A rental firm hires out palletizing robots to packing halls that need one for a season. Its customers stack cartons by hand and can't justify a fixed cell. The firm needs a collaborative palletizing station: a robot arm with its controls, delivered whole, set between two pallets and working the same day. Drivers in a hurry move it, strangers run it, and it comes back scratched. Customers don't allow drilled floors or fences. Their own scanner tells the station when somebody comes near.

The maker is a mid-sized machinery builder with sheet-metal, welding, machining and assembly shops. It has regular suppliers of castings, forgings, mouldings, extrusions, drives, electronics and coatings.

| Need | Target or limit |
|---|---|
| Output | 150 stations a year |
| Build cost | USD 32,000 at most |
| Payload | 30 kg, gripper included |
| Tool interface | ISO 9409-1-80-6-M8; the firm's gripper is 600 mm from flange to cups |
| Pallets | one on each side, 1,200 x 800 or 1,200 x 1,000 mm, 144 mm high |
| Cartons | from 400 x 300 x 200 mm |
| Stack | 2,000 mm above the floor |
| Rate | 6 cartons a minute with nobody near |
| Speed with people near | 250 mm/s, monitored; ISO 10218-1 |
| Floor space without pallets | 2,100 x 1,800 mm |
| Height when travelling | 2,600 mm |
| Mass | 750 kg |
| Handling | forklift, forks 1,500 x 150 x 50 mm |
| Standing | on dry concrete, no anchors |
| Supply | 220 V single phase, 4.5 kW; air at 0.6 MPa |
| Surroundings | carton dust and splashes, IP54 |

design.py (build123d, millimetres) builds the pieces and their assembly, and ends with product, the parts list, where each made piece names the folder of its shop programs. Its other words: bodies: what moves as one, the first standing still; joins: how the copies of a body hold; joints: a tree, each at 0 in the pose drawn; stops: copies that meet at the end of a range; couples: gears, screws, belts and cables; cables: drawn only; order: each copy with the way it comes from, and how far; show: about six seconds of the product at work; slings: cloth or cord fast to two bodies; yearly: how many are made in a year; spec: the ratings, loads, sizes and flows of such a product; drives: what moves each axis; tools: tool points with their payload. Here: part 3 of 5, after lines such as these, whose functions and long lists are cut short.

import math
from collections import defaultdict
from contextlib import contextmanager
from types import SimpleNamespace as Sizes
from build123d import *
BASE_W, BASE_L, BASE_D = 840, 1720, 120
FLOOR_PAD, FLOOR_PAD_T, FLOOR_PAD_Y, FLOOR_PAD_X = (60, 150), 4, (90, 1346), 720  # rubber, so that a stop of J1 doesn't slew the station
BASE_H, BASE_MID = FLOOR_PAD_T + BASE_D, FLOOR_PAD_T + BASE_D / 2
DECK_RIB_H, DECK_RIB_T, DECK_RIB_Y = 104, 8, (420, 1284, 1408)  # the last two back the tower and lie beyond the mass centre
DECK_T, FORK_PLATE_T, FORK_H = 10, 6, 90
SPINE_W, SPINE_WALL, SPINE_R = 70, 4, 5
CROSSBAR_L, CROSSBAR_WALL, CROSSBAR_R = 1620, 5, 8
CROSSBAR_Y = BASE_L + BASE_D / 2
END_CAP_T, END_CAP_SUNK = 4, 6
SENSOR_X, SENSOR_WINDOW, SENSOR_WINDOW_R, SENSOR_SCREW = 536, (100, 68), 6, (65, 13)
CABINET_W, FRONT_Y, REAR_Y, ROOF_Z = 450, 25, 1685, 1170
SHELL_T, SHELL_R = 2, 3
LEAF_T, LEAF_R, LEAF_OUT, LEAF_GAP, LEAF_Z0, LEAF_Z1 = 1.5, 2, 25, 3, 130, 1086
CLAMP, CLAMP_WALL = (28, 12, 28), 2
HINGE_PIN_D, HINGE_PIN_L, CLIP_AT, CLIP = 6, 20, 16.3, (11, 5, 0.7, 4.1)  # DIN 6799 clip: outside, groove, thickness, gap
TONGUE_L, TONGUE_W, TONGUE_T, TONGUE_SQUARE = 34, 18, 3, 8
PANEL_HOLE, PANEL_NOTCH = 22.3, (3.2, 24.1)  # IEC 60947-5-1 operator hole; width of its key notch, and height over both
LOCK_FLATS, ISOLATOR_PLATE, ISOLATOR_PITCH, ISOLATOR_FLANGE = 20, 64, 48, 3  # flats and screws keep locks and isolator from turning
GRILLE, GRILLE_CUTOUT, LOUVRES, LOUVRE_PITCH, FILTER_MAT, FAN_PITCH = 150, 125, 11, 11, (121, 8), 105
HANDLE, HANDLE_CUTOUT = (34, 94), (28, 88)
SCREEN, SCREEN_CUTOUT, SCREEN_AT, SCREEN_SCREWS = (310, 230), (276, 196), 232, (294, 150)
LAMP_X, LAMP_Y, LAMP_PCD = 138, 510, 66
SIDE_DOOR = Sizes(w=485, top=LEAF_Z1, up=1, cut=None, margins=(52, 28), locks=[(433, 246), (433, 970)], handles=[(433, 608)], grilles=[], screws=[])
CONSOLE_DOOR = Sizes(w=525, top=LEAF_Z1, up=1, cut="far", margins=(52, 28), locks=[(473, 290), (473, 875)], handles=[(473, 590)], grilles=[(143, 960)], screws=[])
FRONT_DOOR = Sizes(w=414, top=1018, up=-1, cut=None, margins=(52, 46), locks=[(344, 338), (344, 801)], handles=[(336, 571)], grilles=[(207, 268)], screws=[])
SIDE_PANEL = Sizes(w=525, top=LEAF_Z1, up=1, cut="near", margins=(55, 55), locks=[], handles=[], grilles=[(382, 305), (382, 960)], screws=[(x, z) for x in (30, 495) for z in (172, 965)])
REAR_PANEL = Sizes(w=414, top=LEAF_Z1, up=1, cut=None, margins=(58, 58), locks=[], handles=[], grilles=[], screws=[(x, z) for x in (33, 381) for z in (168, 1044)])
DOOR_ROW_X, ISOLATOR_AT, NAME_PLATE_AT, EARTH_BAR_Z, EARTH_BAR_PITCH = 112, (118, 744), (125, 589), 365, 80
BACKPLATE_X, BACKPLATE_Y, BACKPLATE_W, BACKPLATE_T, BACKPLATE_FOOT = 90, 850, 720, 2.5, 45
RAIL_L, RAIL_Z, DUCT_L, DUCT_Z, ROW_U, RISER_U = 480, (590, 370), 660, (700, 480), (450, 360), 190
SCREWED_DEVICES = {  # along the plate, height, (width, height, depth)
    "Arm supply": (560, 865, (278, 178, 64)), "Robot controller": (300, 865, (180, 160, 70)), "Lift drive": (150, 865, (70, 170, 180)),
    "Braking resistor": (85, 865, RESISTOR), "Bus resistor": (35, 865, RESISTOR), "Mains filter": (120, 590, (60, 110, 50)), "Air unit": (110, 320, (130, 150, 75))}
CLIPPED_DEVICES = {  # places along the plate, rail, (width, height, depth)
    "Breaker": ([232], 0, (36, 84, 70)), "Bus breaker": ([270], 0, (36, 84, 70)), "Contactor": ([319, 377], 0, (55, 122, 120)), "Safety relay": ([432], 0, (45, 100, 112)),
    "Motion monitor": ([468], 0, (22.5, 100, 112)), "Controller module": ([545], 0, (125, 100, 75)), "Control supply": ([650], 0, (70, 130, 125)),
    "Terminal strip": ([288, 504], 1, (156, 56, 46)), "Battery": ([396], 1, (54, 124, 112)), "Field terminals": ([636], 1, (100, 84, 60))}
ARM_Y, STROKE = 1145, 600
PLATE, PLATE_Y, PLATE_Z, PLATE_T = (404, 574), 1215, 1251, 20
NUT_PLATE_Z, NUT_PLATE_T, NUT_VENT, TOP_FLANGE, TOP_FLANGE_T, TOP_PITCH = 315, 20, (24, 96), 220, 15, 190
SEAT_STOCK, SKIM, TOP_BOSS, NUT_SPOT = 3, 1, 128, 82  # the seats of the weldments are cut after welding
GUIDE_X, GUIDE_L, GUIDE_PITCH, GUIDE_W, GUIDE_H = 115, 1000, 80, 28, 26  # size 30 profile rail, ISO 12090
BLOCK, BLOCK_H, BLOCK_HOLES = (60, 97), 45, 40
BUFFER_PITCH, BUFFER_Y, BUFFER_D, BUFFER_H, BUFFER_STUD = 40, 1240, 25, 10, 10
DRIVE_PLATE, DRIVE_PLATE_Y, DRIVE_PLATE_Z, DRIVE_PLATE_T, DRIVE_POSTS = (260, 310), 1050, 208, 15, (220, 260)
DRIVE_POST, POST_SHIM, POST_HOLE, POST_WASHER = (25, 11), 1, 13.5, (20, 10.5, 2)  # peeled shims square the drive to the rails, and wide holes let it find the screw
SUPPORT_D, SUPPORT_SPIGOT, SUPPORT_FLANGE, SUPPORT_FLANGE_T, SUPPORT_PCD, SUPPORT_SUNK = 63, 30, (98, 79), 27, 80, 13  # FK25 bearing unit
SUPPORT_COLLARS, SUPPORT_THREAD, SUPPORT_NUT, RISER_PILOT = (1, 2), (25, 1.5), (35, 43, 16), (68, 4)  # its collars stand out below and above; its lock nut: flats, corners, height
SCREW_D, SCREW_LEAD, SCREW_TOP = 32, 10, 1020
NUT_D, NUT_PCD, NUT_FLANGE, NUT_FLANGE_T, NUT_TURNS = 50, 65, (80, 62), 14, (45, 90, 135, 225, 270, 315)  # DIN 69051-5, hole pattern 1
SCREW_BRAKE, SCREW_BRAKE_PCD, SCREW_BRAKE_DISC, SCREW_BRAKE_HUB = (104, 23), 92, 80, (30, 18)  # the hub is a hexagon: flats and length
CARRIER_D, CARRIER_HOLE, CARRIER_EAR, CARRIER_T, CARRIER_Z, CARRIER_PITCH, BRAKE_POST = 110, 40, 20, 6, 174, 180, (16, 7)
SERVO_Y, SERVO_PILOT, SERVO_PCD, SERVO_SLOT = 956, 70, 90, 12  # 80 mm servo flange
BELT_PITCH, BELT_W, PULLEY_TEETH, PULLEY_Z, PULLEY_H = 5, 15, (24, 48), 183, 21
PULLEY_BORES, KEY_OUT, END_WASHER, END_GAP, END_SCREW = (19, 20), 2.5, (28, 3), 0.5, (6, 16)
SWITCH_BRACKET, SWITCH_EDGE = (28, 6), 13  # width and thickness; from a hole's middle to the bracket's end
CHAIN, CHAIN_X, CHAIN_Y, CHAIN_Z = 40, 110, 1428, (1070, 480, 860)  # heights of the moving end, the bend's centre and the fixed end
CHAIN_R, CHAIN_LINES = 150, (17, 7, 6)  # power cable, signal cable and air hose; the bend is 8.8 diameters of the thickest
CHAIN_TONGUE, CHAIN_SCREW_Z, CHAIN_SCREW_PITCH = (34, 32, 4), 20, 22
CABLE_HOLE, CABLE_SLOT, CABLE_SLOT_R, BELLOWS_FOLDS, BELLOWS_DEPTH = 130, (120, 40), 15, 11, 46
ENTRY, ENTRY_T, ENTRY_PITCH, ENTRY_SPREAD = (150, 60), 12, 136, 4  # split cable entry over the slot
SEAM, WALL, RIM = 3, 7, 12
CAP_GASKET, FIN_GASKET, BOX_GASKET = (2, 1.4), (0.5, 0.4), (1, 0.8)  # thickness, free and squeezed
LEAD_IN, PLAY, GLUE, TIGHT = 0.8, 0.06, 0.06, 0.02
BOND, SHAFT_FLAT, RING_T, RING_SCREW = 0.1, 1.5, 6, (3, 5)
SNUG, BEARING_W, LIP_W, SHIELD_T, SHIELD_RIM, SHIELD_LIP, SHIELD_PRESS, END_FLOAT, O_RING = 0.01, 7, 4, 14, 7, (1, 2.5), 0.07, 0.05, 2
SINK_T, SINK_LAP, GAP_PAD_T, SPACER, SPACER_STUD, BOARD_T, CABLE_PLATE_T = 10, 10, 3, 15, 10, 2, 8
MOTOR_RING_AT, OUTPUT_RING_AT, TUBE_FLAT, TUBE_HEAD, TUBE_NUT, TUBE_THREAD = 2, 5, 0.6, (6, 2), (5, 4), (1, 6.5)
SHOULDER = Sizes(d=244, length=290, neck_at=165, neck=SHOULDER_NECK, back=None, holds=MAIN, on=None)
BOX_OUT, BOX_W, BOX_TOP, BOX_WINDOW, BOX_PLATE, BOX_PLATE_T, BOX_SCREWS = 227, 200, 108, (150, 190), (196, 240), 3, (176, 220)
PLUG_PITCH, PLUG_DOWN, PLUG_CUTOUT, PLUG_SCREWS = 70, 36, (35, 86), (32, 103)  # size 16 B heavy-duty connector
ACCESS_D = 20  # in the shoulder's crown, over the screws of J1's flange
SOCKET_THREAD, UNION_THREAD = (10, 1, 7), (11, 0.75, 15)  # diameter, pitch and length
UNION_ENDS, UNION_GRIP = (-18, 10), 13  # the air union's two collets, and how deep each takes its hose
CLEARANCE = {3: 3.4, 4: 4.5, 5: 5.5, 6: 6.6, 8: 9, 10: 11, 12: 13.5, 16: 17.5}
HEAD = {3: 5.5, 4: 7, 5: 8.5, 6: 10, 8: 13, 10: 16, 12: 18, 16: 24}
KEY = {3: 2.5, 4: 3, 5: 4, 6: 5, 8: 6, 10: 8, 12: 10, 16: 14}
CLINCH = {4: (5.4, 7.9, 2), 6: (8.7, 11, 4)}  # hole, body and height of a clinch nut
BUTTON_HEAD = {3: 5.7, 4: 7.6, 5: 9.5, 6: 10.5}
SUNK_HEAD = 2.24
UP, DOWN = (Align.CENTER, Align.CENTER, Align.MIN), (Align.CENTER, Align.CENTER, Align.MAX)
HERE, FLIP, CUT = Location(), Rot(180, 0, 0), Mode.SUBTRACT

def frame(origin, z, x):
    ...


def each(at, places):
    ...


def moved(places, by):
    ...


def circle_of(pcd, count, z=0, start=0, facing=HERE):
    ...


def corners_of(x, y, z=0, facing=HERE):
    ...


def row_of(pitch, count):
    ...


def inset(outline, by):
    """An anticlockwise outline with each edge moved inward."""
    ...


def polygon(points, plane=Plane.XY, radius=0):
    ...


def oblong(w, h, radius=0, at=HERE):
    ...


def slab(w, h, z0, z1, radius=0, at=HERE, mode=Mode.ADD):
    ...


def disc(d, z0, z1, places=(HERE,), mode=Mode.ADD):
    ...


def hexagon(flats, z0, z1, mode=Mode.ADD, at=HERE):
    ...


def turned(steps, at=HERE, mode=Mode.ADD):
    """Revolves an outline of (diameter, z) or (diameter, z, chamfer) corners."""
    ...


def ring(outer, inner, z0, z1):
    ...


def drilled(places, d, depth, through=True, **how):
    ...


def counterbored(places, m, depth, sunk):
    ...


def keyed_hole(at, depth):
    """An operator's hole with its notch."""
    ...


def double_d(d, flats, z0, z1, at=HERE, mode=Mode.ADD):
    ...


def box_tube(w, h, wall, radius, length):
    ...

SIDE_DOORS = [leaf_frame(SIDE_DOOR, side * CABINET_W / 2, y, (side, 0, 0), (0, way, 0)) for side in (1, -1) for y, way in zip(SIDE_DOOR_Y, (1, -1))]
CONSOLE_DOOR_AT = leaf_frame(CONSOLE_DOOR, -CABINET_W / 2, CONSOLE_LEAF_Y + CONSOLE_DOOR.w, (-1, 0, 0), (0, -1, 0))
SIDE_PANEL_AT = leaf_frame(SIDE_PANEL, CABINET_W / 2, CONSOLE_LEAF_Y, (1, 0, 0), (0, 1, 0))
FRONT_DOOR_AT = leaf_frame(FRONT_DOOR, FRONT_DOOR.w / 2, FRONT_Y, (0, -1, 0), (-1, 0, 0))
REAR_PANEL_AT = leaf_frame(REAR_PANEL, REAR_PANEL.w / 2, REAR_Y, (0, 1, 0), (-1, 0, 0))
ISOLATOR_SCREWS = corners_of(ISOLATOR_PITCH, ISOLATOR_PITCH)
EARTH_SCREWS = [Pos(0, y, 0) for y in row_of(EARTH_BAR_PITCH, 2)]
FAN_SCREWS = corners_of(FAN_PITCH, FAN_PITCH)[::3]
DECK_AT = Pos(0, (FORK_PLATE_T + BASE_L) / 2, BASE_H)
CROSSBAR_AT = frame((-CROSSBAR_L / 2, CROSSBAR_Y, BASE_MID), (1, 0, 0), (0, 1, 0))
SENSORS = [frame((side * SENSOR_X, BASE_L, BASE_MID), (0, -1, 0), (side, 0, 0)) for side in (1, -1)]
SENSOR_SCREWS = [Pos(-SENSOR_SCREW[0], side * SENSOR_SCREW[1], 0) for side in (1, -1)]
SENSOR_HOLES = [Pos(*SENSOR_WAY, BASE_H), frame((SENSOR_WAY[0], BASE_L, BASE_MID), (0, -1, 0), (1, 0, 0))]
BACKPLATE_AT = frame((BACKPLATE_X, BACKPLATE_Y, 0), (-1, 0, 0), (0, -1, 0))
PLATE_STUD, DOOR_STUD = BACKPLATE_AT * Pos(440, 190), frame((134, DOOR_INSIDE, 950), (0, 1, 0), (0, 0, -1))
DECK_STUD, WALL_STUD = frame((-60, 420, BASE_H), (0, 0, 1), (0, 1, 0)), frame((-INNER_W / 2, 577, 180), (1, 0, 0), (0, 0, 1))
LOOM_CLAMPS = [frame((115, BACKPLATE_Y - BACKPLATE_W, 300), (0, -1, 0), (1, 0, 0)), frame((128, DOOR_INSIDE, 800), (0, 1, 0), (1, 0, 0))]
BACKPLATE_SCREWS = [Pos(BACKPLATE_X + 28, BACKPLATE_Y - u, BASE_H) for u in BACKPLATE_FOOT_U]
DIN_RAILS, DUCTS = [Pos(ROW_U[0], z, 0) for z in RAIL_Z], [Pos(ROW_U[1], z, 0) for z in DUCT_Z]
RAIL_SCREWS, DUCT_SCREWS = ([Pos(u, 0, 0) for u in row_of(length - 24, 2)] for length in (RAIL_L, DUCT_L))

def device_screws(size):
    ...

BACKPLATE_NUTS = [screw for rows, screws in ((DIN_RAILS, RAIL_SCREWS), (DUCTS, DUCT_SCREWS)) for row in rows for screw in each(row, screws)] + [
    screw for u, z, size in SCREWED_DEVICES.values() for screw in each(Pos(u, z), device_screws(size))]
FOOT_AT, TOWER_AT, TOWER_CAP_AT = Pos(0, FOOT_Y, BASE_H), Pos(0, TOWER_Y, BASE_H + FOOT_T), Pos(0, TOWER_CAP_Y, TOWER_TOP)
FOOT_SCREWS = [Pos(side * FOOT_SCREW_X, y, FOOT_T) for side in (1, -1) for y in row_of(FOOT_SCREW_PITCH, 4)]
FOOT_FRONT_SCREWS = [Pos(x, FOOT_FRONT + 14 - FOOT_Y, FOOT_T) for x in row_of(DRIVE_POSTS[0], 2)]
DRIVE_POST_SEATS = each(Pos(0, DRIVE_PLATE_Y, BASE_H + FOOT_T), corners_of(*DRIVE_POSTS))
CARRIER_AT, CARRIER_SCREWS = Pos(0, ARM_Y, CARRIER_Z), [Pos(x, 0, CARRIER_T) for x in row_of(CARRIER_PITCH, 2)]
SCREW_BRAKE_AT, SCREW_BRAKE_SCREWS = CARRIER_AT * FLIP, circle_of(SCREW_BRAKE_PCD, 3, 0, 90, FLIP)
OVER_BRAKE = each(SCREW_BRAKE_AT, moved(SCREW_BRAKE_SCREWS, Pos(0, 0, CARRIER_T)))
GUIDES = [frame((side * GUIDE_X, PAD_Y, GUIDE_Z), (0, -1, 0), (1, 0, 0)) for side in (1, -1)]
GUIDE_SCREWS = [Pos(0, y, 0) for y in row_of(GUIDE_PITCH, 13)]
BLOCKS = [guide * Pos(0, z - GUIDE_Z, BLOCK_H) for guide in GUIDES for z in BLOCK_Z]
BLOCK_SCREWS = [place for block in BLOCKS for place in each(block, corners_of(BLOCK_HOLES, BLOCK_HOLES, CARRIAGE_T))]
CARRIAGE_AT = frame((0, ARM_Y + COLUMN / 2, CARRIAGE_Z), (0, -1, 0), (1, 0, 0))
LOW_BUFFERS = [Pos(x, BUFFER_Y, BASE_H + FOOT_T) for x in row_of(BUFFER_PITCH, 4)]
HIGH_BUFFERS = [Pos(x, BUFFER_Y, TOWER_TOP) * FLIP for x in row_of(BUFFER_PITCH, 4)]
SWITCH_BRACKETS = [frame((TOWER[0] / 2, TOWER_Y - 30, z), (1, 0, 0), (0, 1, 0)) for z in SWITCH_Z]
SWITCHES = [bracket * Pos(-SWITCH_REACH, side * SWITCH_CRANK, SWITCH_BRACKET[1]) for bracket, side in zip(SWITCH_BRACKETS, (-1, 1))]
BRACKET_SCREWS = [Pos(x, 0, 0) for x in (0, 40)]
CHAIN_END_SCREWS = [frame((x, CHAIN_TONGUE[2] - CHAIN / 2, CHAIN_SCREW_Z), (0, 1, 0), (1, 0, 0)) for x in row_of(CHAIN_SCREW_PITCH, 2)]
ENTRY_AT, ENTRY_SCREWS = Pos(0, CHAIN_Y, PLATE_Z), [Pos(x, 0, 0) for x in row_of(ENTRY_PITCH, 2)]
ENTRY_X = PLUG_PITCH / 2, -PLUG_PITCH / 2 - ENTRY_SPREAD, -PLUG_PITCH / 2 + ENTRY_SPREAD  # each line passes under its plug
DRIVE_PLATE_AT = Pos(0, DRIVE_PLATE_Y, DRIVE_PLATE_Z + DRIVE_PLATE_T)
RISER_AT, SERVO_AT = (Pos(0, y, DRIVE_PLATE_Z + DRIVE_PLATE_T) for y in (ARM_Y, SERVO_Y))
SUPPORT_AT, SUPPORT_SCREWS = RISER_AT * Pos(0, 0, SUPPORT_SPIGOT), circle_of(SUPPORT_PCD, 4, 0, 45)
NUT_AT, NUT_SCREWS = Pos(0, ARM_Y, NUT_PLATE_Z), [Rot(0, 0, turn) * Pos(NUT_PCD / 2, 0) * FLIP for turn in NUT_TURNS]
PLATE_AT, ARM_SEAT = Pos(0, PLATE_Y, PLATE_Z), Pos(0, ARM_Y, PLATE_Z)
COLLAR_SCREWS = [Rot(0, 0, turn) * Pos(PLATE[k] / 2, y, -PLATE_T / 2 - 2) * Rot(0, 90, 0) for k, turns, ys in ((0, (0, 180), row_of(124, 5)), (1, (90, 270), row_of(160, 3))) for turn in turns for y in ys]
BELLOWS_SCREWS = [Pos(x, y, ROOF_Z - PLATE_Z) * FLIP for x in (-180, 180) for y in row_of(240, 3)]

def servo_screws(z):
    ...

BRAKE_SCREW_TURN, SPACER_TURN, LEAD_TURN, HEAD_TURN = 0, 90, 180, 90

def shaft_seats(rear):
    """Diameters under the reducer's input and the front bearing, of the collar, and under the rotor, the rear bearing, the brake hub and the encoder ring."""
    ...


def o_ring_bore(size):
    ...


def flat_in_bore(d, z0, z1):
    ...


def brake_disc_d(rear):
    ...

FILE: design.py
def make_brake(size):
    """Magnet body, armature and end plate, built from the rear face inward."""
    rear, (d, length) = size.rear, size.brake
    hub, slot = rear.bearing[0] + 6, brake_disc_d(rear) + 1
    with BuildPart() as brake:
        turned([(hub, 0), (d, 0, 1), (d, -length), (hub, -length), (hub, 3.8 - length), (slot, 3.8 - length), (slot, 8.2 - length), (hub, 8.2 - length)])
        drilled(circle_of(rear.pcd, 3, 0, BRAKE_SCREW_TURN), CLEARANCE[rear.brake_m], length)
        drilled(circle_of(rear.pcd, 1, 0, LEAD_TURN), rear.lead_d, length)
    return brake.part


def make_brake_disc(size):
    hub, bore_d, d, length = size.rear.bearing[0] + 5, shaft_seats(size.rear)[5], brake_disc_d(size.rear), size.brake[1]
    with BuildPart() as rotor:
        turned([(bore_d, 2 - length), (hub, 2 - length), (hub, 4 - length), (d, 4 - length), (d, 8 - length), (hub, 8 - length), (hub, 18 - length), (bore_d, 18 - length)])
        flat_in_bore(bore_d, 2 - length, 18 - length)
    return rotor.part


def on_ring(r):
    return Pos(r, 0, RING_T / 2) * Rot(0, 90, 0)


def make_motor_ring(rear):
    bore_d = shaft_seats(rear)[-1]
    with BuildPart() as encoder:
        ring(rear.ring_d, bore_d, 0, RING_T)
        drilled([on_ring(rear.ring_d / 2)], RING_SCREW[0], (rear.ring_d - bore_d) / 2 + 1)
    return encoder.part


def make_output_ring(rear):
    bore_d, length = rear.tube_bearing[0], SPACER - OUTPUT_RING_AT
    with BuildPart() as encoder:
        turned([(bore_d, 0), (rear.ring_d, 0), (rear.ring_d, RING_T), (bore_d + 4, RING_T), (bore_d + 4, length), (bore_d, length)])
        slab(1, 6, 0, length, at=Pos(bore_d / 2 - TUBE_FLAT + 0.5 + TIGHT, 0))
    return encoder.part


def make_tube_nut(rear):
    d = rear.tube_bearing[0]
    with BuildPart() as nut:
        turned([(d, 0), (d + TUBE_NUT[0], 0, 0.5), (d + TUBE_NUT[0], TUBE_NUT[1]), (d, TUBE_NUT[1])])
        with Locations(*circle_of(d + TUBE_NUT[0], 4, TUBE_NUT[1], 45)):
            Box(2, 3, TUBE_NUT[1], mode=CUT)
    return nut.part


def make_lip_seal(shaft, outside, width=LIP_W):
    with BuildPart() as seal:
        turned([(shaft, 0), (shaft + 2, 0), (shaft + 3, 2), (outside - 2, 2), (outside - 2, 0), (outside, 0), (outside, width), (shaft + 2, width), (shaft, 1)])
    return seal.part


def make_o_ring(size):
    with BuildPart() as seal:
        Torus((o_ring_bore(size) + O_RING) / 2, O_RING / 2)
    return seal.part


def make_gap_pad(rear):
    """As pressed between heat sink and board, under the bridges."""
    with BuildPart() as pad:
        slab(*rear.gap_pad[:2], 0, GAP_PAD_T, 1, Pos(0, -rear.gap_pad[2]))
    return pad.part


def make_access_plug(row):
    with BuildPart() as plug:
        for d, mode in ((SHOULDER.d, Mode.ADD), (SHOULDER.d - 2 * WALL, CUT)):
            disc(d, -ACCESS_D, ACCESS_D, [Pos(0, -row, -SHOULDER.d / 2) * Rot(0, 90, 0)], mode)
        disc(ACCESS_D, -2 * ACCESS_D, 1, mode=Mode.INTERSECT)
    return plug.part


def make_ring(outer, inner, height):
    with BuildPart() as part:
        ring(outer, inner, 0, height)
    return part.part


def make_read_head():
    with BuildPart() as head:
        slab(8, 10, 0, 4, 1)
    return head.part


def make_shaft_seal(size):
    w = size.seal_w
    with BuildPart() as seal:
        turned([(size.hub, 0), (size.mouth, 0), (size.mouth, -w), (size.mouth - 3, -w), (size.mouth - 3, -2), (size.hub + 4, -2), (size.hub + 3, 1 - w), (size.hub, 1 - w)])
    return seal.part


def make_spacer():
    with BuildPart() as spacer:
        hexagon(5.5, 0, SPACER)
        disc(3, -SPACER_STUD, 0)
        disc(3, SPACER - 8, SPACER, mode=CUT)
    return spacer.part


def make_guide_rail():
    with BuildPart() as rail:
        extrude(polygon(guide_section(0), Plane.XZ), GUIDE_L / 2, both=True)
        disc(CLEARANCE[8], 0, GUIDE_H, GUIDE_SCREWS, CUT)
        disc(14, GUIDE_H - 12, GUIDE_H, GUIDE_SCREWS, CUT)
    return rail.part


def guide_section(play):
    half = [(GUIDE_W / 2, 0), (GUIDE_W / 2, 8), (GUIDE_W / 2 - 4, 12), (GUIDE_W / 2 - 4, 15), (GUIDE_W / 2, 19), (GUIDE_W / 2, GUIDE_H)]
    return inset(half + [(-x, z) for x, z in half[::-1]], -play)


def make_guide_block():
    with BuildPart() as block:
        slab(*BLOCK, 6 - BLOCK_H, 0, 2)
        extrude(polygon([(x, z - BLOCK_H) for x, z in guide_section(0.04)], Plane.XZ), BLOCK[1], both=True, mode=CUT)
        drilled(corners_of(BLOCK_HOLES, BLOCK_HOLES), 8, 12)
    return block.part


def keyed_end(d, top, bottom, play=0, mode=Mode.ADD):
    """A shaft end with its 6 mm parallel key (DIN 6885), or the bore that takes it."""
    disc(d, bottom, top, mode=mode)
    slab(6, 6 + play, bottom, top, at=Pos(d / 2 + KEY_OUT - 3 + play, 0), mode=mode)


SHAFT_ENDS = [Pos(0, SERVO_Y, PULLEY_Z) * FLIP, Pos(0, ARM_Y, PULLEY_Z - SCREW_BRAKE_HUB[1]) * FLIP]  # where the end washers bear


def end_thread(k, at):
    return [at.inverse() * SHAFT_ENDS[k] * Pos(0, 0, -END_GAP)]


def make_ball_screw():
    seat, end, shoulder = PULLEY_Z + PULLEY_H, PULLEY_Z - SCREW_BRAKE_HUB[1] + END_GAP, SUPPORT_AT.position.Z + SUPPORT_FLANGE_T + SUPPORT_COLLARS[1]
    with BuildPart() as screw:
        keyed_end(PULLEY_BORES[1], seat, end)
        disc(SUPPORT_THREAD[0] - 0.1, end, seat, mode=Mode.INTERSECT)
        turned([(0, seat), (SUPPORT_THREAD[0], seat), (SUPPORT_THREAD[0], shoulder), (SCREW_D, shoulder), (SCREW_D, SCREW_TOP, 2), (0, SCREW_TOP)])
        drilled(end_thread(1, Pos(0, ARM_Y)), *END_SCREW)
    return screw.part


def make_screw_brake():
    """Flange, armature and magnet body."""
    (d, h), way, slot = SCREW_BRAKE, CARRIER_HOLE, SCREW_BRAKE_DISC + 1
    with BuildPart() as brake:
        turned([(way, 0), (d, 0), (d, h, 1), (way, h), (way, 8.2), (slot, 8.2), (slot, 3.8), (way, 3.8)])
        drilled(SCREW_BRAKE_SCREWS, 5, 14)
    return brake.part


def make_screw_brake_disc():
    """It slides off its hub, over the end washer."""
    with BuildPart() as rotor:
        disc(SCREW_BRAKE_DISC, 4, 8)
        hexagon(SCREW_BRAKE_HUB[0] + PLAY, 4, 8, CUT)
    return rotor.part


def make_screw_brake_hub():
    flats, length = SCREW_BRAKE_HUB
    with BuildPart() as hub:
        hexagon(flats, 0, length)
        keyed_end(PULLEY_BORES[1] + TIGHT, length, 0, 0.05, CUT)
    return hub.part


def make_ball_nut():
    with BuildPart() as nut:
        turned([(SCREW_D + 0.1, -NUT_FLANGE_T), (NUT_FLANGE[0], -NUT_FLANGE_T), (NUT_FLANGE[0], 0), (NUT_D, 0), (NUT_D, 76, 1), (SCREW_D + 0.1, 76)])
        slab(NUT_FLANGE[1], NUT_FLANGE[0], -NUT_FLANGE_T, 76, mode=Mode.INTERSECT)
        disc(CLEARANCE[8], 0, NUT_FLANGE_T, NUT_SCREWS, CUT)
    return nut.part


def make_support_housing():
    (d, flats), top, under = SUPPORT_FLANGE, SUPPORT_FLANGE_T, -SUPPORT_SPIGOT
    with BuildPart() as unit:
        turned([(38.1, under), (SUPPORT_D, under, 0.5), (SUPPORT_D, 0), (d, 0), (d, top, 1), (38.1, top), (38.1, 15.05), (46.1, 15.05), (46.1, -15.05), (38.1, -15.05)])
        slab(flats, flats, under, top, mode=Mode.INTERSECT)
        counterbored(moved(SUPPORT_SCREWS, Pos(0, 0, top)), 8, top, SUPPORT_SUNK)
    return unit.part


def make_support_race():
    """Both inner rings with their collars."""
    under, top = -SUPPORT_SPIGOT - SUPPORT_COLLARS[0], SUPPORT_FLANGE_T + SUPPORT_COLLARS[1]
    with BuildPart() as race:
        turned([(SUPPORT_THREAD[0], under), (38, under), (38, -15), (46, -15), (46, 15), (38, 15), (38, top), (SUPPORT_THREAD[0], top)])
    return race.part


def make_support_nut():
    flats, corners, height = SUPPORT_NUT
    with BuildPart() as nut:
        ring(corners, SUPPORT_THREAD[0], 0, height)
        slab(flats, flats, 0, height, mode=Mode.INTERSECT)
    return nut.part


def make_lift_servo():
    with BuildPart() as servo:
        slab(80, 80, 0, 10, 5)
        with BuildSketch(Plane.XY.offset(10)) as body:
            Rectangle(80, 80)
            chamfer(body.vertices(), 26)
        extrude(amount=140)
        disc(72, 150, 180)
        disc(SERVO_PILOT, -3, 0)
        slab(28, 20, 110, 140, 3, Pos(0, -48))
        drilled(servo_screws(10), CLEARANCE[6], 10)
        turned([(0, -3), (25.1, -3), (25.1, 14.95), (44.2, 14.95), (44.2, 110.05), (0, 110.05)], mode=CUT)
    return servo.part


def make_servo_shaft():
    seat = PULLEY_Z - DRIVE_PLATE_Z - DRIVE_PLATE_T
    with BuildPart() as shaft:
        turned([(0, seat + PULLEY_H), (25, seat + PULLEY_H), (25, 15), (44, 15), (44, 110), (0, 110)])
        keyed_end(PULLEY_BORES[0], seat + PULLEY_H, seat + END_GAP)
        drilled(end_thread(0, SERVO_AT), *END_SCREW)
    return shaft.part


def pulley_d(teeth):
    return teeth * BELT_PITCH / math.pi - 1.14  # HTD 5M


def make_pulley(teeth, shaft):
    d, edge = pulley_d(teeth), (PULLEY_H - BELT_W - 2) / 2
    with BuildPart() as pulley:
        turned([(0, 0), (d + 6, 0), (d + 6, edge), (d, edge), (d, PULLEY_H - edge), (d + 6, PULLEY_H - edge), (d + 6, PULLEY_H), (0, PULLEY_H)])
        disc(3, edge, PULLEY_H - edge, circle_of(d - 1, teeth), CUT)
        keyed_end(shaft + TIGHT, PULLEY_H, 0, 0.05, CUT)
    return pulley.part


def make_belt():
    (a, b), span = (pulley_d(teeth) / 2 for teeth in PULLEY_TEETH), ARM_Y - SERVO_Y
    lean = (b - a) / span
    with BuildPart() as belt:
        for grown, mode in ((1.8, Mode.ADD), (0, CUT)):
            ends = [[(side * (r + grown) * math.sqrt(1 - lean ** 2), y - (r + grown) * lean) for side in (1, -1)] for r, y in ((a, 0), (b, span))]
            with BuildSketch():
                with BuildLine():
                    ThreePointArc(ends[0][0], (0, -a - grown), ends[0][1])
                    ThreePointArc(ends[1][0], (0, span + b + grown), ends[1][1])
                    Line(ends[0][0], ends[1][0])
                    Line(ends[0][1], ends[1][1])
                make_face()
            extrude(amount=BELT_W, dir=(0, 0, 1), mode=mode)
    return belt.part


def make_buffer():
    with BuildPart() as buffer:
        turned([(0, -BUFFER_STUD), (6, -BUFFER_STUD), (6, 0), (BUFFER_D, 0), (BUFFER_D, BUFFER_H, 1), (0, BUFFER_H)])
    return buffer.part


def make_limit_switch():
    with BuildPart() as switch:
        disc(12, -6, 26)
        hexagon(17, 0, 4)
    return switch.part


def make_chain_end():
    width, length, t = CHAIN_TONGUE
    with BuildPart() as end:
        box_tube(CHAIN, CHAIN, 2, 3, -CHAIN)
        slab(width, t, -CHAIN / 4, length, at=Pos(0, (t - CHAIN) / 2))
        drilled(CHAIN_END_SCREWS, CLEARANCE[5], t)
    return end.part


def make_entry_frame():
    with BuildPart() as entry:
        slab(*ENTRY, 0, ENTRY_T, 6)
        slab(*CABLE_SLOT, 0, ENTRY_T, CABLE_SLOT_R, mode=CUT)
        drilled(moved(ENTRY_SCREWS, Pos(0, 0, ENTRY_T)), CLEARANCE[5], ENTRY_T)
    return entry.part


def make_entry_grommet():
    with BuildPart() as grommet:
        slab(*CABLE_SLOT, 0, ENTRY_T, CABLE_SLOT_R)
        for d, x in zip(CHAIN_LINES, ENTRY_X):
            disc(d, 0, ENTRY_T, [Pos(x, 0)], CUT)
    return grommet.part


def make_bellows():
    (w, l), top, foot = PLATE, -PLATE_T - 2, ROOF_Z - PLATE_Z
    steps = 2 * BELLOWS_FOLDS
    with BuildPart() as bellows:
        for skin, mode in ((0, Mode.ADD), (10, CUT)):
            ins = [skin + BELLOWS_DEPTH * (k % 2) - 2 for k in range(steps + 1)]
            loft([oblong(w - 2 * by, l - 2 * by, at=Pos(0, 0, top + (foot + 6 - top) * k / steps)) for k, by in enumerate(ins)], ruled=True, mode=mode)
        slab(w + 6, l + 6, top, -3, 4)
        slab(w, l, -PLATE_T, 0, 4, mode=CUT)
        slab(w - 30, l - 30, top, 0, mode=CUT)
        slab(w + 6, l + 6, foot, foot + 6, 4)
        slab(w - 70, l - 70, foot, foot + 6, mode=CUT)
        drilled(moved(COLLAR_SCREWS, Pos(0, 0, 3)), CLEARANCE[4], 3)
        drilled(BELLOWS_SCREWS, 5, 6)
    return bellows.part


# ================================================================ bought fittings
def make_screw(kind, m, length):
    tip = min(0.12 * m, 0.6)
    heads = {"ISO4762": [(m, 0), (HEAD[m], 0), (HEAD[m], m, m / 10), (0, m)], "ISO10642": [(m, (1 - SUNK_HEAD) * m / 2), (SUNK_HEAD * m, 0), (0, 0)]}
    head = heads.get(kind) or [(m, 0), (BUTTON_HEAD[m], 0), (BUTTON_HEAD[m], 0.08 * m), (0.9 * BUTTON_HEAD[m], 0.25 * m), (0.8 * m, 0.55 * m), (0, 0.55 * m)]
    with BuildPart() as screw:
        turned([(0, -length), (m, -length, tip), *head])
        hexagon(KEY[m] * (1 if kind == "ISO4762" else 0.75), head[-1][1] - 0.45 * m, head[-1][1], CUT)
    return screw.part


def make_set_screw(m, length):
    with BuildPart() as screw:
        turned([(0, -length), (m, -length, 0.12 * m), (m, 0), (0, 0)])
        hexagon(m / 2, -0.39 * length, 0, CUT)
    return screw.part


def make_flange_nut():
    with BuildPart() as nut:
        hexagon(10, 0, 6)
        disc(14.2, 0, 1.2)
        disc(6, 0, 6, mode=CUT)
    return nut.part


def make_nut(flats, m, height):
    with BuildPart() as nut:
        hexagon(flats, 0, height)
        disc(m, 0, height, mode=CUT)
    return nut.part


def make_dowel(d, length):
    with BuildPart() as pin:
        turned([(0, 0), (d, 0, d / 10), (d, length, d / 10), (0, length)])
    return pin.part


def make_clinch_nut(m):
    hole, body, height = CLINCH[m]
    with BuildPart() as nut:
        turned([(m, -0.9), (hole, -0.9), (hole, 0), (body, 0), (body, height), (m, height)])
    return nut.part


def make_panel_screw():
    with BuildPart() as screw:
        turned([(0, -33), (6, -33, 0.6), (6, 0), (28, 0), (28, 4), (22, 8), (0, 8)])
        slab(16, 3, 4, 8, mode=CUT)
    return screw.part


LOCK_DEPTH = LEAF_OUT + SHELL_T + 0.1


def make_lock_body():
    with BuildPart() as lock:
        slab(30, 32, 0, 4, 4)
        double_d(22, LOCK_FLATS, -22, 0)
        disc(14.1, -22, 4, mode=CUT)
        disc(18.1, 1, 4, mode=CUT)
        with BuildSketch(Plane.XY.offset(-14.05)):  # the stop lug runs a quarter turn in this groove
            Circle(8.8)
            with Locations((-1.52, -1.52)):
                Rectangle(12, 12, align=Align.MIN, mode=Mode.INTERSECT)
        extrude(amount=4.1, mode=CUT)
    return lock.part


def make_lock_spindle():
    with BuildPart() as spindle:
        turned([(0, -LOCK_DEPTH), (14, -LOCK_DEPTH), (14, 1.05), (18, 1.05), (18, 4), (0, 4)])
        slab(4, 3, -14, -10, at=Pos(6.5, 0))
        slab(TONGUE_SQUARE, TONGUE_SQUARE, 0.2 - LOCK_DEPTH - TONGUE_T, -LOCK_DEPTH, 1)
        slab(3, 11, 0, 4, mode=CUT)
        disc(5, -LOCK_DEPTH - TONGUE_T, 8 - LOCK_DEPTH, mode=CUT)
    return spindle.part


def barbs(cutout, width):
    """Two catches that spring out behind the door's skin."""
    for side in (1, -1):
        points = [(side * (cutout / 2 - 1), -LEAF_T - 0.1), (side * (cutout / 2 + 0.5), -LEAF_T - 0.1), (side * (cutout / 2 - 1), -LEAF_T - 6)]
        extrude(polygon(points, Plane.YZ), width / 2, both=True)


def make_handle():
    w, h = (side - 0.6 for side in HANDLE_CUTOUT)
    with BuildPart() as handle:
        slab(*HANDLE, 0, 2, 2)
        slab(w, h, -16, 0, 1.5)
        barbs(HANDLE_CUTOUT[1], 12)
        slab(w - 3, h - 3, -14.5, 2, 1, mode=CUT)
    return handle.part


def make_grille():
    body = GRILLE_CUTOUT - 0.6
    with BuildPart() as grille:
        slab(GRILLE, GRILLE, 0, 7, 4)
        chamfer(grille.faces().sort_by(Axis.Z)[-1].edges(), 2)
        slab(body, body, -20, 0, 1.5)
        barbs(GRILLE_CUTOUT, 30)
        slab(body - 3, body - 3, -14, 0, mode=CUT)
        disc(112, -20, -14, mode=CUT)
        with Locations(*(Pos(0, y, 3.5) * Rot(-25, 0, 0) for y in row_of(LOUVRE_PITCH, LOUVRES))):
            Box(body - 4, LOUVRE_PITCH / 2, 11, mode=CUT)
        bosses = each(Pos(0, 0, -20) * FLIP, FAN_SCREWS)
        disc(10, -12, 0, bosses)
        drilled(bosses, 4, 12)
    return grille.part


def make_filter_mat():
    side, t = FILTER_MAT
    with BuildPart() as mat:
        slab(side, side, -t, 0)
    return mat.part


def make_fan():
    with BuildPart() as fan:
        slab(120, 120, 0, 25, 6)
        disc(114, 0, 25, mode=CUT)
        disc(42, 2, 25)
        with Locations(*circle_of(76, 4, 23.5, 45)):
            Box(40, 5, 3)
        with Locations(*circle_of(74, 7, 11, 0, Rot(35, 0, 0))):
            Box(34, 24, 1.5)
        drilled(moved(FAN_SCREWS, Pos(0, 0, 25)), CLEARANCE[4], 25)
    return fan.part


def make_operator(head):
    """The front of a 22 mm panel part, from its (diameter, z) outline."""
    with BuildPart() as part:
        turned([(0, -16), (22, -16), (22, 0), *head])
    return part.part


def make_button():
    return make_operator([(29.5, 0), (29.5, 10, 1.5), (23, 10), (23, 12, 0.8), (0, 12)])


def make_key_button():
    """It can be pushed only while its key is turned; a lug in the hood's notch takes the key's torque."""
    reach = PANEL_NOTCH[1] - PANEL_HOLE / 2 - 0.2
    with BuildPart() as button:
        add(make_button())
        slab(PANEL_NOTCH[0] - 0.2, reach, -SHELL_T - 0.8, 0, at=Pos(0, reach / 2))
        slab(2, 9, 4, 12, mode=CUT)
    return button.part


def make_service_socket():
    return make_operator([(29.5, 0), (29.5, 8, 2), (0, 8)])


def make_stop_button():
    return make_operator([(30, 0), (30, 18), (40, 22), (40, 34, 4), (0, 36)])


def make_legend_plate():
    with BuildPart() as plate:
        slab(30, 46, 0, 1, 2, Pos(0, 9))
        keyed_hole(Pos(0, 0, 1), 1)
    return plate.part


def make_contact_block(size=(30, 42, 44)):
    with BuildPart() as block:
        slab(*size[:2], 0, size[2], 3)
        disc(22, 0, 18, mode=CUT)
    return block.part


def make_isolator_switch():
    with BuildPart() as switch:
        add(make_contact_block((52, 60, 62)))
        slab(ISOLATOR_PLATE, ISOLATOR_PLATE, 0, ISOLATOR_FLANGE, 5)
        disc(22, 0, ISOLATOR_FLANGE, mode=CUT)
        for screw in ISOLATOR_SCREWS:
            slab(16, 16, ISOLATOR_FLANGE, 62, 3, screw * Pos(screw.position / 8), CUT)
        drilled(moved(ISOLATOR_SCREWS, Pos(0, 0, ISOLATOR_FLANGE)), CLEARANCE[4], ISOLATOR_FLANGE)
    return switch.part


def make_isolator_plate():
    with BuildPart() as plate:
        slab(ISOLATOR_PLATE, ISOLATOR_PLATE, 0, 10, 5)
        disc(22 - 0.2, -16, 0)
        drilled(moved(ISOLATOR_SCREWS, FLIP), 4, 9)
    return plate.part


def make_isolator_knob():
    with BuildPart() as knob:
        turned([(0, 0), (56, 0), (54, 16, 2), (0, 16)])
        slab(13, 50, 16, 30, 5)
    return knob.part


SCREEN_GLASS, SCREEN_T = (250, 182), 8


def make_screen():
    with BuildPart() as screen:
        slab(*SCREEN, 0, SCREEN_T, 6)
        slab(*(side - 2 for side in SCREEN_CUTOUT), -40, 0, 4)
        slab(*(side + 3 for side in SCREEN_GLASS), SCREEN_T - 2, SCREEN_T, mode=CUT)
        drilled(corners_of(*SCREEN_SCREWS, 0, FLIP), 4, 7)
    return screen.part


def make_screen_glass():
    with BuildPart() as glass:
        slab(*SCREEN_GLASS, SCREEN_T - 2, SCREEN_T)
    return glass.part


def make_lamp_stem():
    with BuildPart() as stem:
        turned([(0, 0), (86, 0), (86, 5), (50, 7), (28, 14), (26, 56), (18, 64), (18, 92), (26, 94), (26, 100), (42, 104), (50, 160), (0, 160)])
        disc(34, -20, 20, [Pos(0, 0, 42) * Rot(90, 0, 0)])
        counterbored(circle_of(LAMP_PCD, 3, 7, 90), 4, 7, 3)
    return stem.part


def make_lamp_lens():
    with BuildPart() as lens:
        turned([(46, 160), (50, 160), (50, 240, 2), (0, 240), (0, 238), (46, 238)])
    return lens.part


def make_gland(m, flats, height, hole):
    with BuildPart() as gland:
        turned([(hole, -8), (m, -8), (m, 0), (m - 1, 0), (m - 1, 5.5), (flats + 2, 5.5), (flats + 2, height - 6), (m - 1, height), (hole, height)])
        hexagon(flats, 0, 3.5)
        disc(hole, -8, height, mode=CUT)
    return gland.part


def make_conduit_fitting():
    with BuildPart() as fitting:
        turned([(19, -12), (25, -12), (25, 0), (30, 0), (30, 8), (43, 8, 1), (43, 42, 2), (32, 42), (32, 12), (19, 12)])
        hexagon(34, 0, 8)
        disc(19, 0, 8, mode=CUT)
    return fitting.part


def make_earth_bar():
    with BuildPart() as bar:
        slab(15, EARTH_BAR_PITCH + 30, 0, 8)
        drilled(moved(EARTH_SCREWS, Pos(0, 0, 8)), 5, 8)
    return bar.part


def make_earth_stud():
    with BuildPart() as stud:
        turned([(0, 0), (18, 0), (18, 1), (12, 1), (12, 3), (6, 3), (6, 12), (0, 12)])
        slab(18, 6, 1, 7, 1, Pos(15, 0))  # the lug's barrel
        slab(12, 6, 1, 2, at=Pos(6, 0))
        hexagon(10, 3, 8)
    return stud.part


def make_hinge_pin():
    d, groove, top = HINGE_PIN_D, CLIP[1], CLIP_AT + CLIP[2] + 0.05
    with BuildPart() as pin:
        turned([(0, 0), (d, 0, 0.6), (d, CLIP_AT), (groove, CLIP_AT), (groove, top), (d, top), (d, HINGE_PIN_L, 0.6), (0, HINGE_PIN_L)])
    return pin.part


def make_hinge_clip():
    outside, groove, t, gap = CLIP
    with BuildPart() as clip:
        ring(outside, groove, 0, t)
        slab(outside, gap, 0, t, at=Pos(outside / 2, 0), mode=CUT)
    return clip.part


def make_floor_pad():
    with BuildPart() as pad:
        slab(*FLOOR_PAD, 0, FLOOR_PAD_T, 3)
    return pad.part


def make_cable_bush():
    with BuildPart() as bush:
        turned([(20, -DECK_T, 0.8), (24, -DECK_T), (24, 0), (28, 0), (28, 2), (20, 2, 1)])
    return bush.part


def make_cable_clamp():
    w, l, h = CLAMP
    with BuildPart() as clamp:
        slab(w, l, 0, h, 1)
        slab(w - 2 * CLAMP_WALL, l, CLAMP_WALL, h - CLAMP_WALL, mode=CUT)
    return clamp.part


def make_blind_plug():
    with BuildPart() as plug:
        turned([(0, 8), (12, 8, 1), (12, 28), (0, 28)])
    return plug.part


def make_pallet_sensor():
    x = SENSOR_WINDOW[0] / 2
    with BuildPart() as sensor:
        slab(30, 50, 0, 2, 2, Pos(-x - 11, 0))
        slab(2, 50, -30, 2, at=Pos(3 - x, 0))
        slab(80, 50, -30, -28, at=Pos(42 - x, 0))
        slab(50, 22, -28, -6, 2, Pos(0, 12))
        disc(14, -6, -4, [Pos(12, 12)])
        drilled(moved(SENSOR_SCREWS, Pos(0, 0, 2)), CLEARANCE[5], 2)
    return sensor.part


def make_plug_base():
    with BuildPart() as base:
        slab(43, 113, 0, 5, 3)
        slab(43, 93, 5, 29, 4)
        slab(*(side - 1 for side in PLUG_CUTOUT), -14, 0, 2)
        for side in (1, -1):
            slab(3, 74, 12, 44, 1, Pos(side * 23, 0))  # locking levers
        drilled(corners_of(*PLUG_SCREWS, 5), CLEARANCE[4], 5)
    return base.part


PLUG_GLAND = Pos(0, -46.5, CHAIN_Y - ARM_Y - BOX_OUT - BOX_GASKET[1] - BOX_PLATE_T) * Rot(90, 0, 0)


def make_plug_hood():
    with BuildPart() as hood:
        slab(43, 93, 29, 90, 4)
        chamfer(hood.faces().sort_by(Axis.Z)[-1].edges(), 3)
        disc(22, -1, 20, [PLUG_GLAND])
        hexagon(30, 0, 5, at=PLUG_GLAND)
        hexagon(27, 8, 17, at=PLUG_GLAND)
    return hood.part


def make_tool_socket():
    """Screwed in from outside, with its lead behind; the gripper's plug screws on to the collar."""
    d, _, length = SOCKET_THREAD
    with BuildPart() as socket:
        disc(d, -length, 0)
        hexagon(12, 0, 5)
        disc(8, 5, 11)
        disc(5, -length, 11, mode=CUT)
    return socket.part


def make_air_union():
    """A collet and seal at each end. The arm's hose is drawn out through the port and pushed home before the union, which turns on it, is screwed in."""
    (d, _, length), (inner, outer), hose = UNION_THREAD, UNION_ENDS, CHAIN_LINES[2]
    with BuildPart() as union:
        disc(d, -length, outer - 3)
        hexagon(14, 0, 4)
        disc(d - 1.5, inner, outer)
        disc(hose - 2, inner, outer, mode=CUT)
        disc(hose, inner, inner + UNION_GRIP, mode=CUT)
        disc(hose, outer - UNION_GRIP, outer, mode=CUT)
    return union.part


def make_din_rail():
    """IEC 60715 top-hat rail, 35 x 7.5."""
    half = [(13.5, 0), (13.5, 6.5), (17.5, 6.5), (17.5, 7.5), (12.5, 7.5), (12.5, 1)]
    with BuildPart() as rail:
        extrude(polygon(half + [(-y, z) for y, z in half[::-1]], Plane.YZ), RAIL_L / 2, both=True)
        drilled(moved(RAIL_SCREWS, Pos(0, 0, 1)), CLEARANCE[4], 1)
    return rail.part


def make_wire_duct():
    with BuildPart() as duct:
        slab(DUCT_L, 50, 0, 50)
        slab(DUCT_L, 47, 2, 50, mode=CUT)
        with Locations(*(Pos(u, 0, 12) for u in row_of(20, DUCT_L // 20 - 1))):
            Box(10, 52, 40, align=UP, mode=CUT)
        drilled(moved(DUCT_SCREWS, Pos(0, 0, 2)), CLEARANCE[4], 2)
    return duct.part


def make_screwed_device(name):
    w, h, depth = size = SCREWED_DEVICES[name][2]
    with BuildPart() as device:
        slab(w, h + 24, 0, 2.5, 3)
        if name == "Air unit":
            for x, d, y0, y1 in ((-38, 44, -h / 2, h / 2 - 20), (38, 24, -h / 2, 20)):  # filter regulator, silencer
                disc(d, -y1, -y0, [Pos(x, 0, 36) * Rot(90, 0, 0)])
            slab(w, 40, 2.5, depth - 15, 3, Pos(0, 10))
            slab(36, h / 2 - 20, 2.5, 32, 2, Pos(4, h / 4 + 10))  # solenoid and pressure switch
            disc(40, depth - 15, depth, [Pos(-38, 10)])
        else:
            slab(w, h, 2.5, depth, 2)
            with Locations(*(Pos(x, 8, depth) for x in row_of(10, int(w / 10) - 2))):
                Box(4, h / 2, 6, mode=CUT)
        drilled(moved(device_screws(size), Pos(0, 0, 2.5)), CLEARANCE[4], 2.5)
    return device.part

def make_clipped_device(name):
    w, h, depth = CLIPPED_DEVICES[name][2]
    half = [(0, 7.5), (17.6, 7.5), (17.6, 6.4), (17, 6.4), (17.6, 4), (19, 4), (19, 7.5), (h / 2, 7.5), (h / 2, depth - 16), (h / 2 - 16, depth - 16), (h / 2 - 16, depth), (0, depth)]
    with BuildPart() as device:
        extrude(polygon(half[1:-1] + [(-y, z) for y, z in half[-2:0:-1]], Plane.YZ), w / 2, both=True)
        disc(5, depth - 19, depth, [Pos(x, side * (h / 2 - 8)) for x in row_of(12, int(w / 12)) for side in (1, -1)], CUT)
    return device.part


# ================================================================ putting it together
# All screws of the arm and the lift are set with medium threadlocker.
PLACES, BODIES, STEPS = defaultdict(list), defaultdict(list, frame=[]), [[]]
JOINS, JOINTS, STOPS, COUPLES, DRIVES, SCREWS = [], [], [], [], [], {}


def point(place):
    return [round(v, 3) for v in place.position]


def way(place, local=(0, 0, 1)):
    return [round(v, 6) for v in (place * Pos(*local)).position - place.position]


def copies(piece, body, places):
    names = [f"{piece}-{len(PLACES[piece]) + k + 1}" for k in range(len(places))]
    PLACES[piece] += places
    BODIES[body] += names
    return names


def step(names, toward, travel, **how):
    STEPS[-1].append({"put": names, "from": toward, "travel": travel, **how} if STEPS[-1] else {"put": names})


def put(piece, body, places, travel=60, toward=None):
    """Puts copies in, each along its own z unless another way is given."""
    names, batches = copies(piece, body, places), defaultdict(list)
    for name, place in zip(names, places):
        batches[tuple(toward or way(place))].append(name)
    for direction, batch in batches.items():
        step(batch, list(direction), travel)
    return names


def put_one(piece, body, place, travel=60, toward=None, on=(), by=None):
    name, = put(piece, body, [place], travel, toward)
    JOINS.extend([name, other, by] for other in on)
    return name


def put_unit(parts, travel, toward):
    """The parts of one bought unit: (piece, body, place) each."""
    names = [copies(piece, body, [place])[0] for piece, body, place in parts]
    step(names, toward, travel)
    return names


def screw_in(body, places, m, length, kind="Screw", **how):
    piece = f"{kind} M{m}x{length}"
    SCREWS[piece] = kind, m, length
    if "path" in how:
        STEPS[-1].append({"put": copies(piece, body, places), **how})
    else:
        put(piece, body, places, length + 5)
        STEPS[-1][-1].update(how)


def clinch(m, body, places, sheet):
    JOINS.extend([nut, sheet, "press"] for nut in put(f"Clinch nut M{m}", body, places, 20))


@contextmanager
def aside(name, toward=None, travel=None, **how):
    """What is built on the bench first, and then goes in as one."""
    STEPS.append([])
    yield
    steps = STEPS.pop()
    first = not STEPS[-1]
    STEPS[-1] += [{"group": name, "steps": steps}, {"put": ["@" + name], **({} if first else how or {"from": toward, "travel": travel})}]


def hinge(name, on, moves, at, span=None, **more):
    JOINTS.append({"name": name, "type": "hinge", "on": on, "moves": moves, "at": point(at), "axis": way(at), **({"range": list(span)} if span else {}), **more})


ABOVE, BELOW, FRONT, BEHIND, RIGHT, LEFT = [0, 0, 1], [0, 0, -1], [0, -1, 0], [0, 1, 0], [1, 0, 0], [-1, 0, 0]
LEAVES = [("Side door", SIDE_DOOR, at, name) for at, name in zip(SIDE_DOORS, ("right lift door", "right rear door", "left lift door", "left rear door"))] + [
    ("Console door", CONSOLE_DOOR, CONSOLE_DOOR_AT, "console door"), ("Front door", FRONT_DOOR, FRONT_DOOR_AT, "front door"),
    ("Side panel", SIDE_PANEL, SIDE_PANEL_AT, "frame"), ("Rear panel", REAR_PANEL, REAR_PANEL_AT, "frame")]
WALLS, POSTS, PINS, GASKETS = {}, defaultdict(list), defaultdict(list), {}


def build_base():
    deck = put_one("Deck", "frame", DECK_AT)
    spines = row_of((BASE_W - SPINE_W) / 2, 3)
    tubes = [put_one("Spine tube", "frame", frame((x, FORK_PLATE_T, BASE_MID - DECK_T / 2), BEHIND, RIGHT), 130, BELOW, [deck], "weld") for x in spines]
    for k in (0, 2):
        for y in DECK_RIB_Y:
            put_one("Deck rib", "frame", frame((spines[k] / 2, y, FLOOR_PAD_T), FRONT, RIGHT), 130, BELOW, [deck, tubes[k], tubes[1]], "weld")
    fork_plate = put_one("Fork plate", "frame", frame((0, FORK_PLATE_T, FLOOR_PAD_T), FRONT, RIGHT), on=[deck, *tubes], by="weld")
    for side in (1, -1):
        put_one("Fork stop", "frame", frame((side * (BASE_W - SPINE_W) / 4, 0, BASE_H - (BASE_D - FORK_H) / 2), FRONT, RIGHT), on=[fork_plate], by="weld")
    bar = put_one("Crossbar", "frame", CROSSBAR_AT, 130, BEHIND, [deck, *tubes], "weld")
    for side in (1, -1):
        put_one("Crossbar cap", "frame", frame((side * (CROSSBAR_L / 2 - END_CAP_SUNK - END_CAP_T), CROSSBAR_Y, BASE_MID), (side, 0, 0), BEHIND), on=[bar], by="weld")
    put_one("Earth stud", "frame", DECK_STUD, on=[deck], by="weld")
    for side in (1, -1):
        put_one("Floor pad", "frame", Pos(side * FLOOR_PAD_X, CROSSBAR_Y) * Rot(0, 0, 90), toward=BELOW, on=[bar], by="glue")
        for y in FLOOR_PAD_Y:
            put_one("Floor pad", "frame", Pos(spines[1 + side], y), toward=BELOW, on=[tubes[1 + side]], by="glue")
    for hole, wall in zip(SENSOR_HOLES, (deck, bar)):
        put_one("Cable bush", "frame", hole, 30, on=[wall], by="press")
    for sensor in SENSORS:
        put_one("Pallet sensor", "frame", sensor)
        screw_in("frame", each(sensor * Pos(0, 0, 2), SENSOR_SCREWS), 5, 8, "Button screw")


def close_shaft_end(body, end):
    put_one("End washer", body, end, 30)
    screw_in(body, [end * Pos(0, 0, END_WASHER[1])], *END_SCREW)


def fit_chain_end(piece, body, end):
    put_one(piece, body, end, toward=BEHIND)
    screw_in(body, each(end, CHAIN_END_SCREWS), 5, 8, "Button screw")


def build_lift():
    """Tower and drive stand on one foot."""
    with aside("lift", ABOVE, 200):
        foot = put_one("Tower foot", "frame", FOOT_AT)
        tower = put_one("Tower", "frame", TOWER_AT, on=[foot], by="weld")
        for guide in GUIDES:
            put_one("Rail pad", "frame", guide, on=[tower], by="weld")
        put_one("Tower cap", "frame", TOWER_CAP_AT, on=[tower], by="weld")
        low, high = put("Buffer", "frame", LOW_BUFFERS), put("Buffer", "frame", HIGH_BUFFERS)
        for k, guide in enumerate(GUIDES):
            _, *blocks = put_unit([("Guide rail", "frame", guide), *(("Guide block", "column", block) for block in BLOCKS[2 * k:2 * k + 2])], 120, FRONT)
            screws = each(guide * Pos(0, 0, GUIDE_H - 12), GUIDE_SCREWS)
            covered = [s for s in screws if any(abs(s.position.Z - block.position.Z) < BLOCK[1] / 2 + 7 for block in BLOCKS)]
            screw_in("frame", [s for s in screws if s not in covered], 8, 25)
            screw_in("frame", covered, 8, 25, aside=dict.fromkeys(blocks, [0, 0, 1.5 * GUIDE_PITCH]))
        with aside("column", FRONT, 450):
            column = put_one("Column", "column", NUT_AT * Pos(0, 0, NUT_PLATE_T - SKIM))
            plate = put_one("Nut plate", "column", NUT_AT, toward=BELOW, on=[column], by="weld")
            put_one("Top flange", "column", ARM_SEAT * Pos(0, 0, -PLATE_T), on=[column], by="weld")
            carriage = put_one("Carriage", "column", CARRIAGE_AT, toward=BEHIND, on=[column, plate], by="weld")
            screw, nut = put_unit([("Ball screw", "ball screw", Pos(0, ARM_Y, 0)), ("Ball nut", "column", NUT_AT)], 900, BELOW)
            screw_in("column", each(NUT_AT * Pos(0, 0, -NUT_FLANGE_T), NUT_SCREWS), 8, 30)
            with aside("lift drive", BELOW, 280):
                put_one("Drive plate", "frame", DRIVE_PLATE_AT)
                put_one("Support riser", "frame", RISER_AT)
                put_unit([("Support housing", "frame", SUPPORT_AT), ("Support race", "ball screw", SUPPORT_AT)], 60, ABOVE)
                screw_in("frame", each(SUPPORT_AT * Pos(0, 0, SUPPORT_FLANGE_T - SUPPORT_SUNK), SUPPORT_SCREWS), 8, 60)
                servo, shaft = put_unit([("Lift servo", "frame", SERVO_AT), ("Servo shaft", "lift rotor", SERVO_AT)], 60, ABOVE)
                screw_in("frame", each(SERVO_AT, servo_screws(10)), 6, 35)
                put("Flange nut", "frame", each(SERVO_AT, moved(servo_screws(-DRIVE_PLATE_T), FLIP)), 20)
            put_one("Support nut", "ball screw", RISER_AT * Pos(0, 0, -SUPPORT_COLLARS[0]) * FLIP, 80)
            small = put_one("Servo pulley", "lift rotor", Pos(0, SERVO_Y, PULLEY_Z), toward=BELOW)
            close_shaft_end("lift rotor", SHAFT_ENDS[0])
            large = put_one("Screw pulley", "ball screw", Pos(0, ARM_Y, PULLEY_Z), toward=BELOW)
            belt = copies("Belt", "frame", [Pos(0, SERVO_Y, PULLEY_Z + (PULLEY_H - BELT_W) / 2)])
            STEPS[-1].append({"put": belt, "in_place": "wound"})
            put_one("Screw brake hub", "ball screw", SHAFT_ENDS[1] * FLIP, toward=BELOW)
            close_shaft_end("ball screw", SHAFT_ENDS[1])
        screw_in("column", BLOCK_SCREWS, 8, 25)
        for seat in DRIVE_POST_SEATS:
            for piece, z in (("Post shim", 0), ("Drive post", POST_SHIM)):
                put_one(piece, "frame", seat * Pos(0, 0, z), toward=RIGHT if seat.position.X > 0 else LEFT)
        put("Washer M10", "frame", each(DRIVE_PLATE_AT, corners_of(*DRIVE_POSTS)), 20)
        screw_in("frame", each(DRIVE_PLATE_AT, corners_of(*DRIVE_POSTS, POST_WASHER[2])), 10, 100)
    screw_in("frame", each(FOOT_AT, FOOT_SCREWS), 10, 30)
    screw_in("frame", each(FOOT_AT, FOOT_FRONT_SCREWS), 10, 25)
    outside = Pos(0, 0, SWITCH_BRACKET[1])
    for bracket, lying, switch in zip(SWITCH_BRACKETS, (HERE, outside * FLIP), SWITCHES):
        put_one("Switch bracket", "frame", bracket * lying, toward=RIGHT)
        screw_in("frame", each(bracket * outside, BRACKET_SCREWS), 5, 12)
        put_one("Limit switch", "frame", switch)
    JOINTS.append({"name": "lift", "type": "slide", "on": "frame", "moves": "column", "at": point(NUT_AT), "axis": ABOVE, "range": [0, STROKE]})
    hinge("ball screw", "frame", "ball screw", SUPPORT_AT)
    hinge("lift rotor", "frame", "lift rotor", SERVO_AT)
    STOPS.extend([{"joint": "lift", "at": 0, "between": [carriage, low[0]]}, {"joint": "lift", "at": STROKE, "between": [carriage, high[0]]}])
    COUPLES.extend([{"follows": "ball screw", "drive": "lift", "ratio": -360 / SCREW_LEAD, "between": [screw, nut], "unit": True},
                    {"follows": "lift rotor", "drive": "ball screw", "between": [small, large], "belt": belt[0]}])
    DRIVES.append({"joint": "lift", "by": [servo, shaft], "rated": 3400, "peak": 9000, "speed": 100, "brake": True})


def build_screw_brake():
    """It holds the column even without the belt, and goes in through the right lift door, as it does in service.
    With the column on its buffers and the brake out, the belt drops off both pulleys."""
    forward = [0, -105, 0]
    with aside("screw brake", path=[[0, 0, -26], forward, [0, 0, 17], [160, 0, 0], [0, 0, 20], [300, 0, 0]]):
        put_unit([("Screw brake", "frame", SCREW_BRAKE_AT), ("Screw brake disc", "ball screw", SCREW_BRAKE_AT)], 60, BELOW)
        put_one("Brake carrier", "frame", CARRIER_AT, 30)
        screw_in("frame", OVER_BRAKE, 5, 16, "Sunk screw")
    for place in each(CARRIER_AT, CARRIER_SCREWS):
        out = [math.copysign(300, place.position.X), 0, 0]
        STEPS[-1].append({"put": copies("Brake post", "frame", [place]), "path": [forward, out]})
        screw_in("frame", [Pos(place.position.X, ARM_Y, DRIVE_PLATE_Z + DRIVE_PLATE_T)], 6, 50, path=[[0, 0, 60], forward, out])


def build_electrics():
    with aside("backplate", ABOVE, 100):
        plate = put_one("Backplate", "frame", BACKPLATE_AT)
        put_one("Earth stud", "frame", PLATE_STUD, on=[plate], by="weld")
        clinch(4, "frame", each(BACKPLATE_AT, moved(BACKPLATE_NUTS, Pos(0, 0, -BACKPLATE_T) * FLIP)), plate)
        put_one("Cable clamp", "frame", LOOM_CLAMPS[0], on=[plate], by="glue")
        rails = put("DIN rail", "frame", each(BACKPLATE_AT, DIN_RAILS))
        put("Wire duct", "frame", each(BACKPLATE_AT, DUCTS))
        for rows, screws, z in ((DIN_RAILS, RAIL_SCREWS, 1), (DUCTS, DUCT_SCREWS, 2)):
            screw_in("frame", [screw for row in rows for screw in each(BACKPLATE_AT * row * Pos(0, 0, z), screws)], 4, 8, "Button screw")
        for name, (u, z, size) in SCREWED_DEVICES.items():
            put_one(name, "frame", BACKPLATE_AT * Pos(u, z))
            screw_in("frame", each(BACKPLATE_AT * Pos(u, z, 2.5), device_screws(size)), 4, 8, "Button screw")
        for name, (places, rail, _) in CLIPPED_DEVICES.items():
            for u in places:
                put_one(name, "frame", BACKPLATE_AT * Pos(u, RAIL_Z[rail]), on=[rails[rail]], by="snap")
    screw_in("frame", moved(BACKPLATE_SCREWS, Pos(0, 0, BACKPLATE_T)), 8, 12)


def fit_operator(piece, body, place, skin, under="Legend plate", block="Contact block"):
    """A 22 mm panel part: what lies under its head, the head from outside, its block from inside."""
    if under:
        put_one(under, body, place)
    put_one(piece, body, place * Pos(0, 0, bool(under)))
    put_one(block, body, place * Pos(0, 0, -skin) * FLIP)
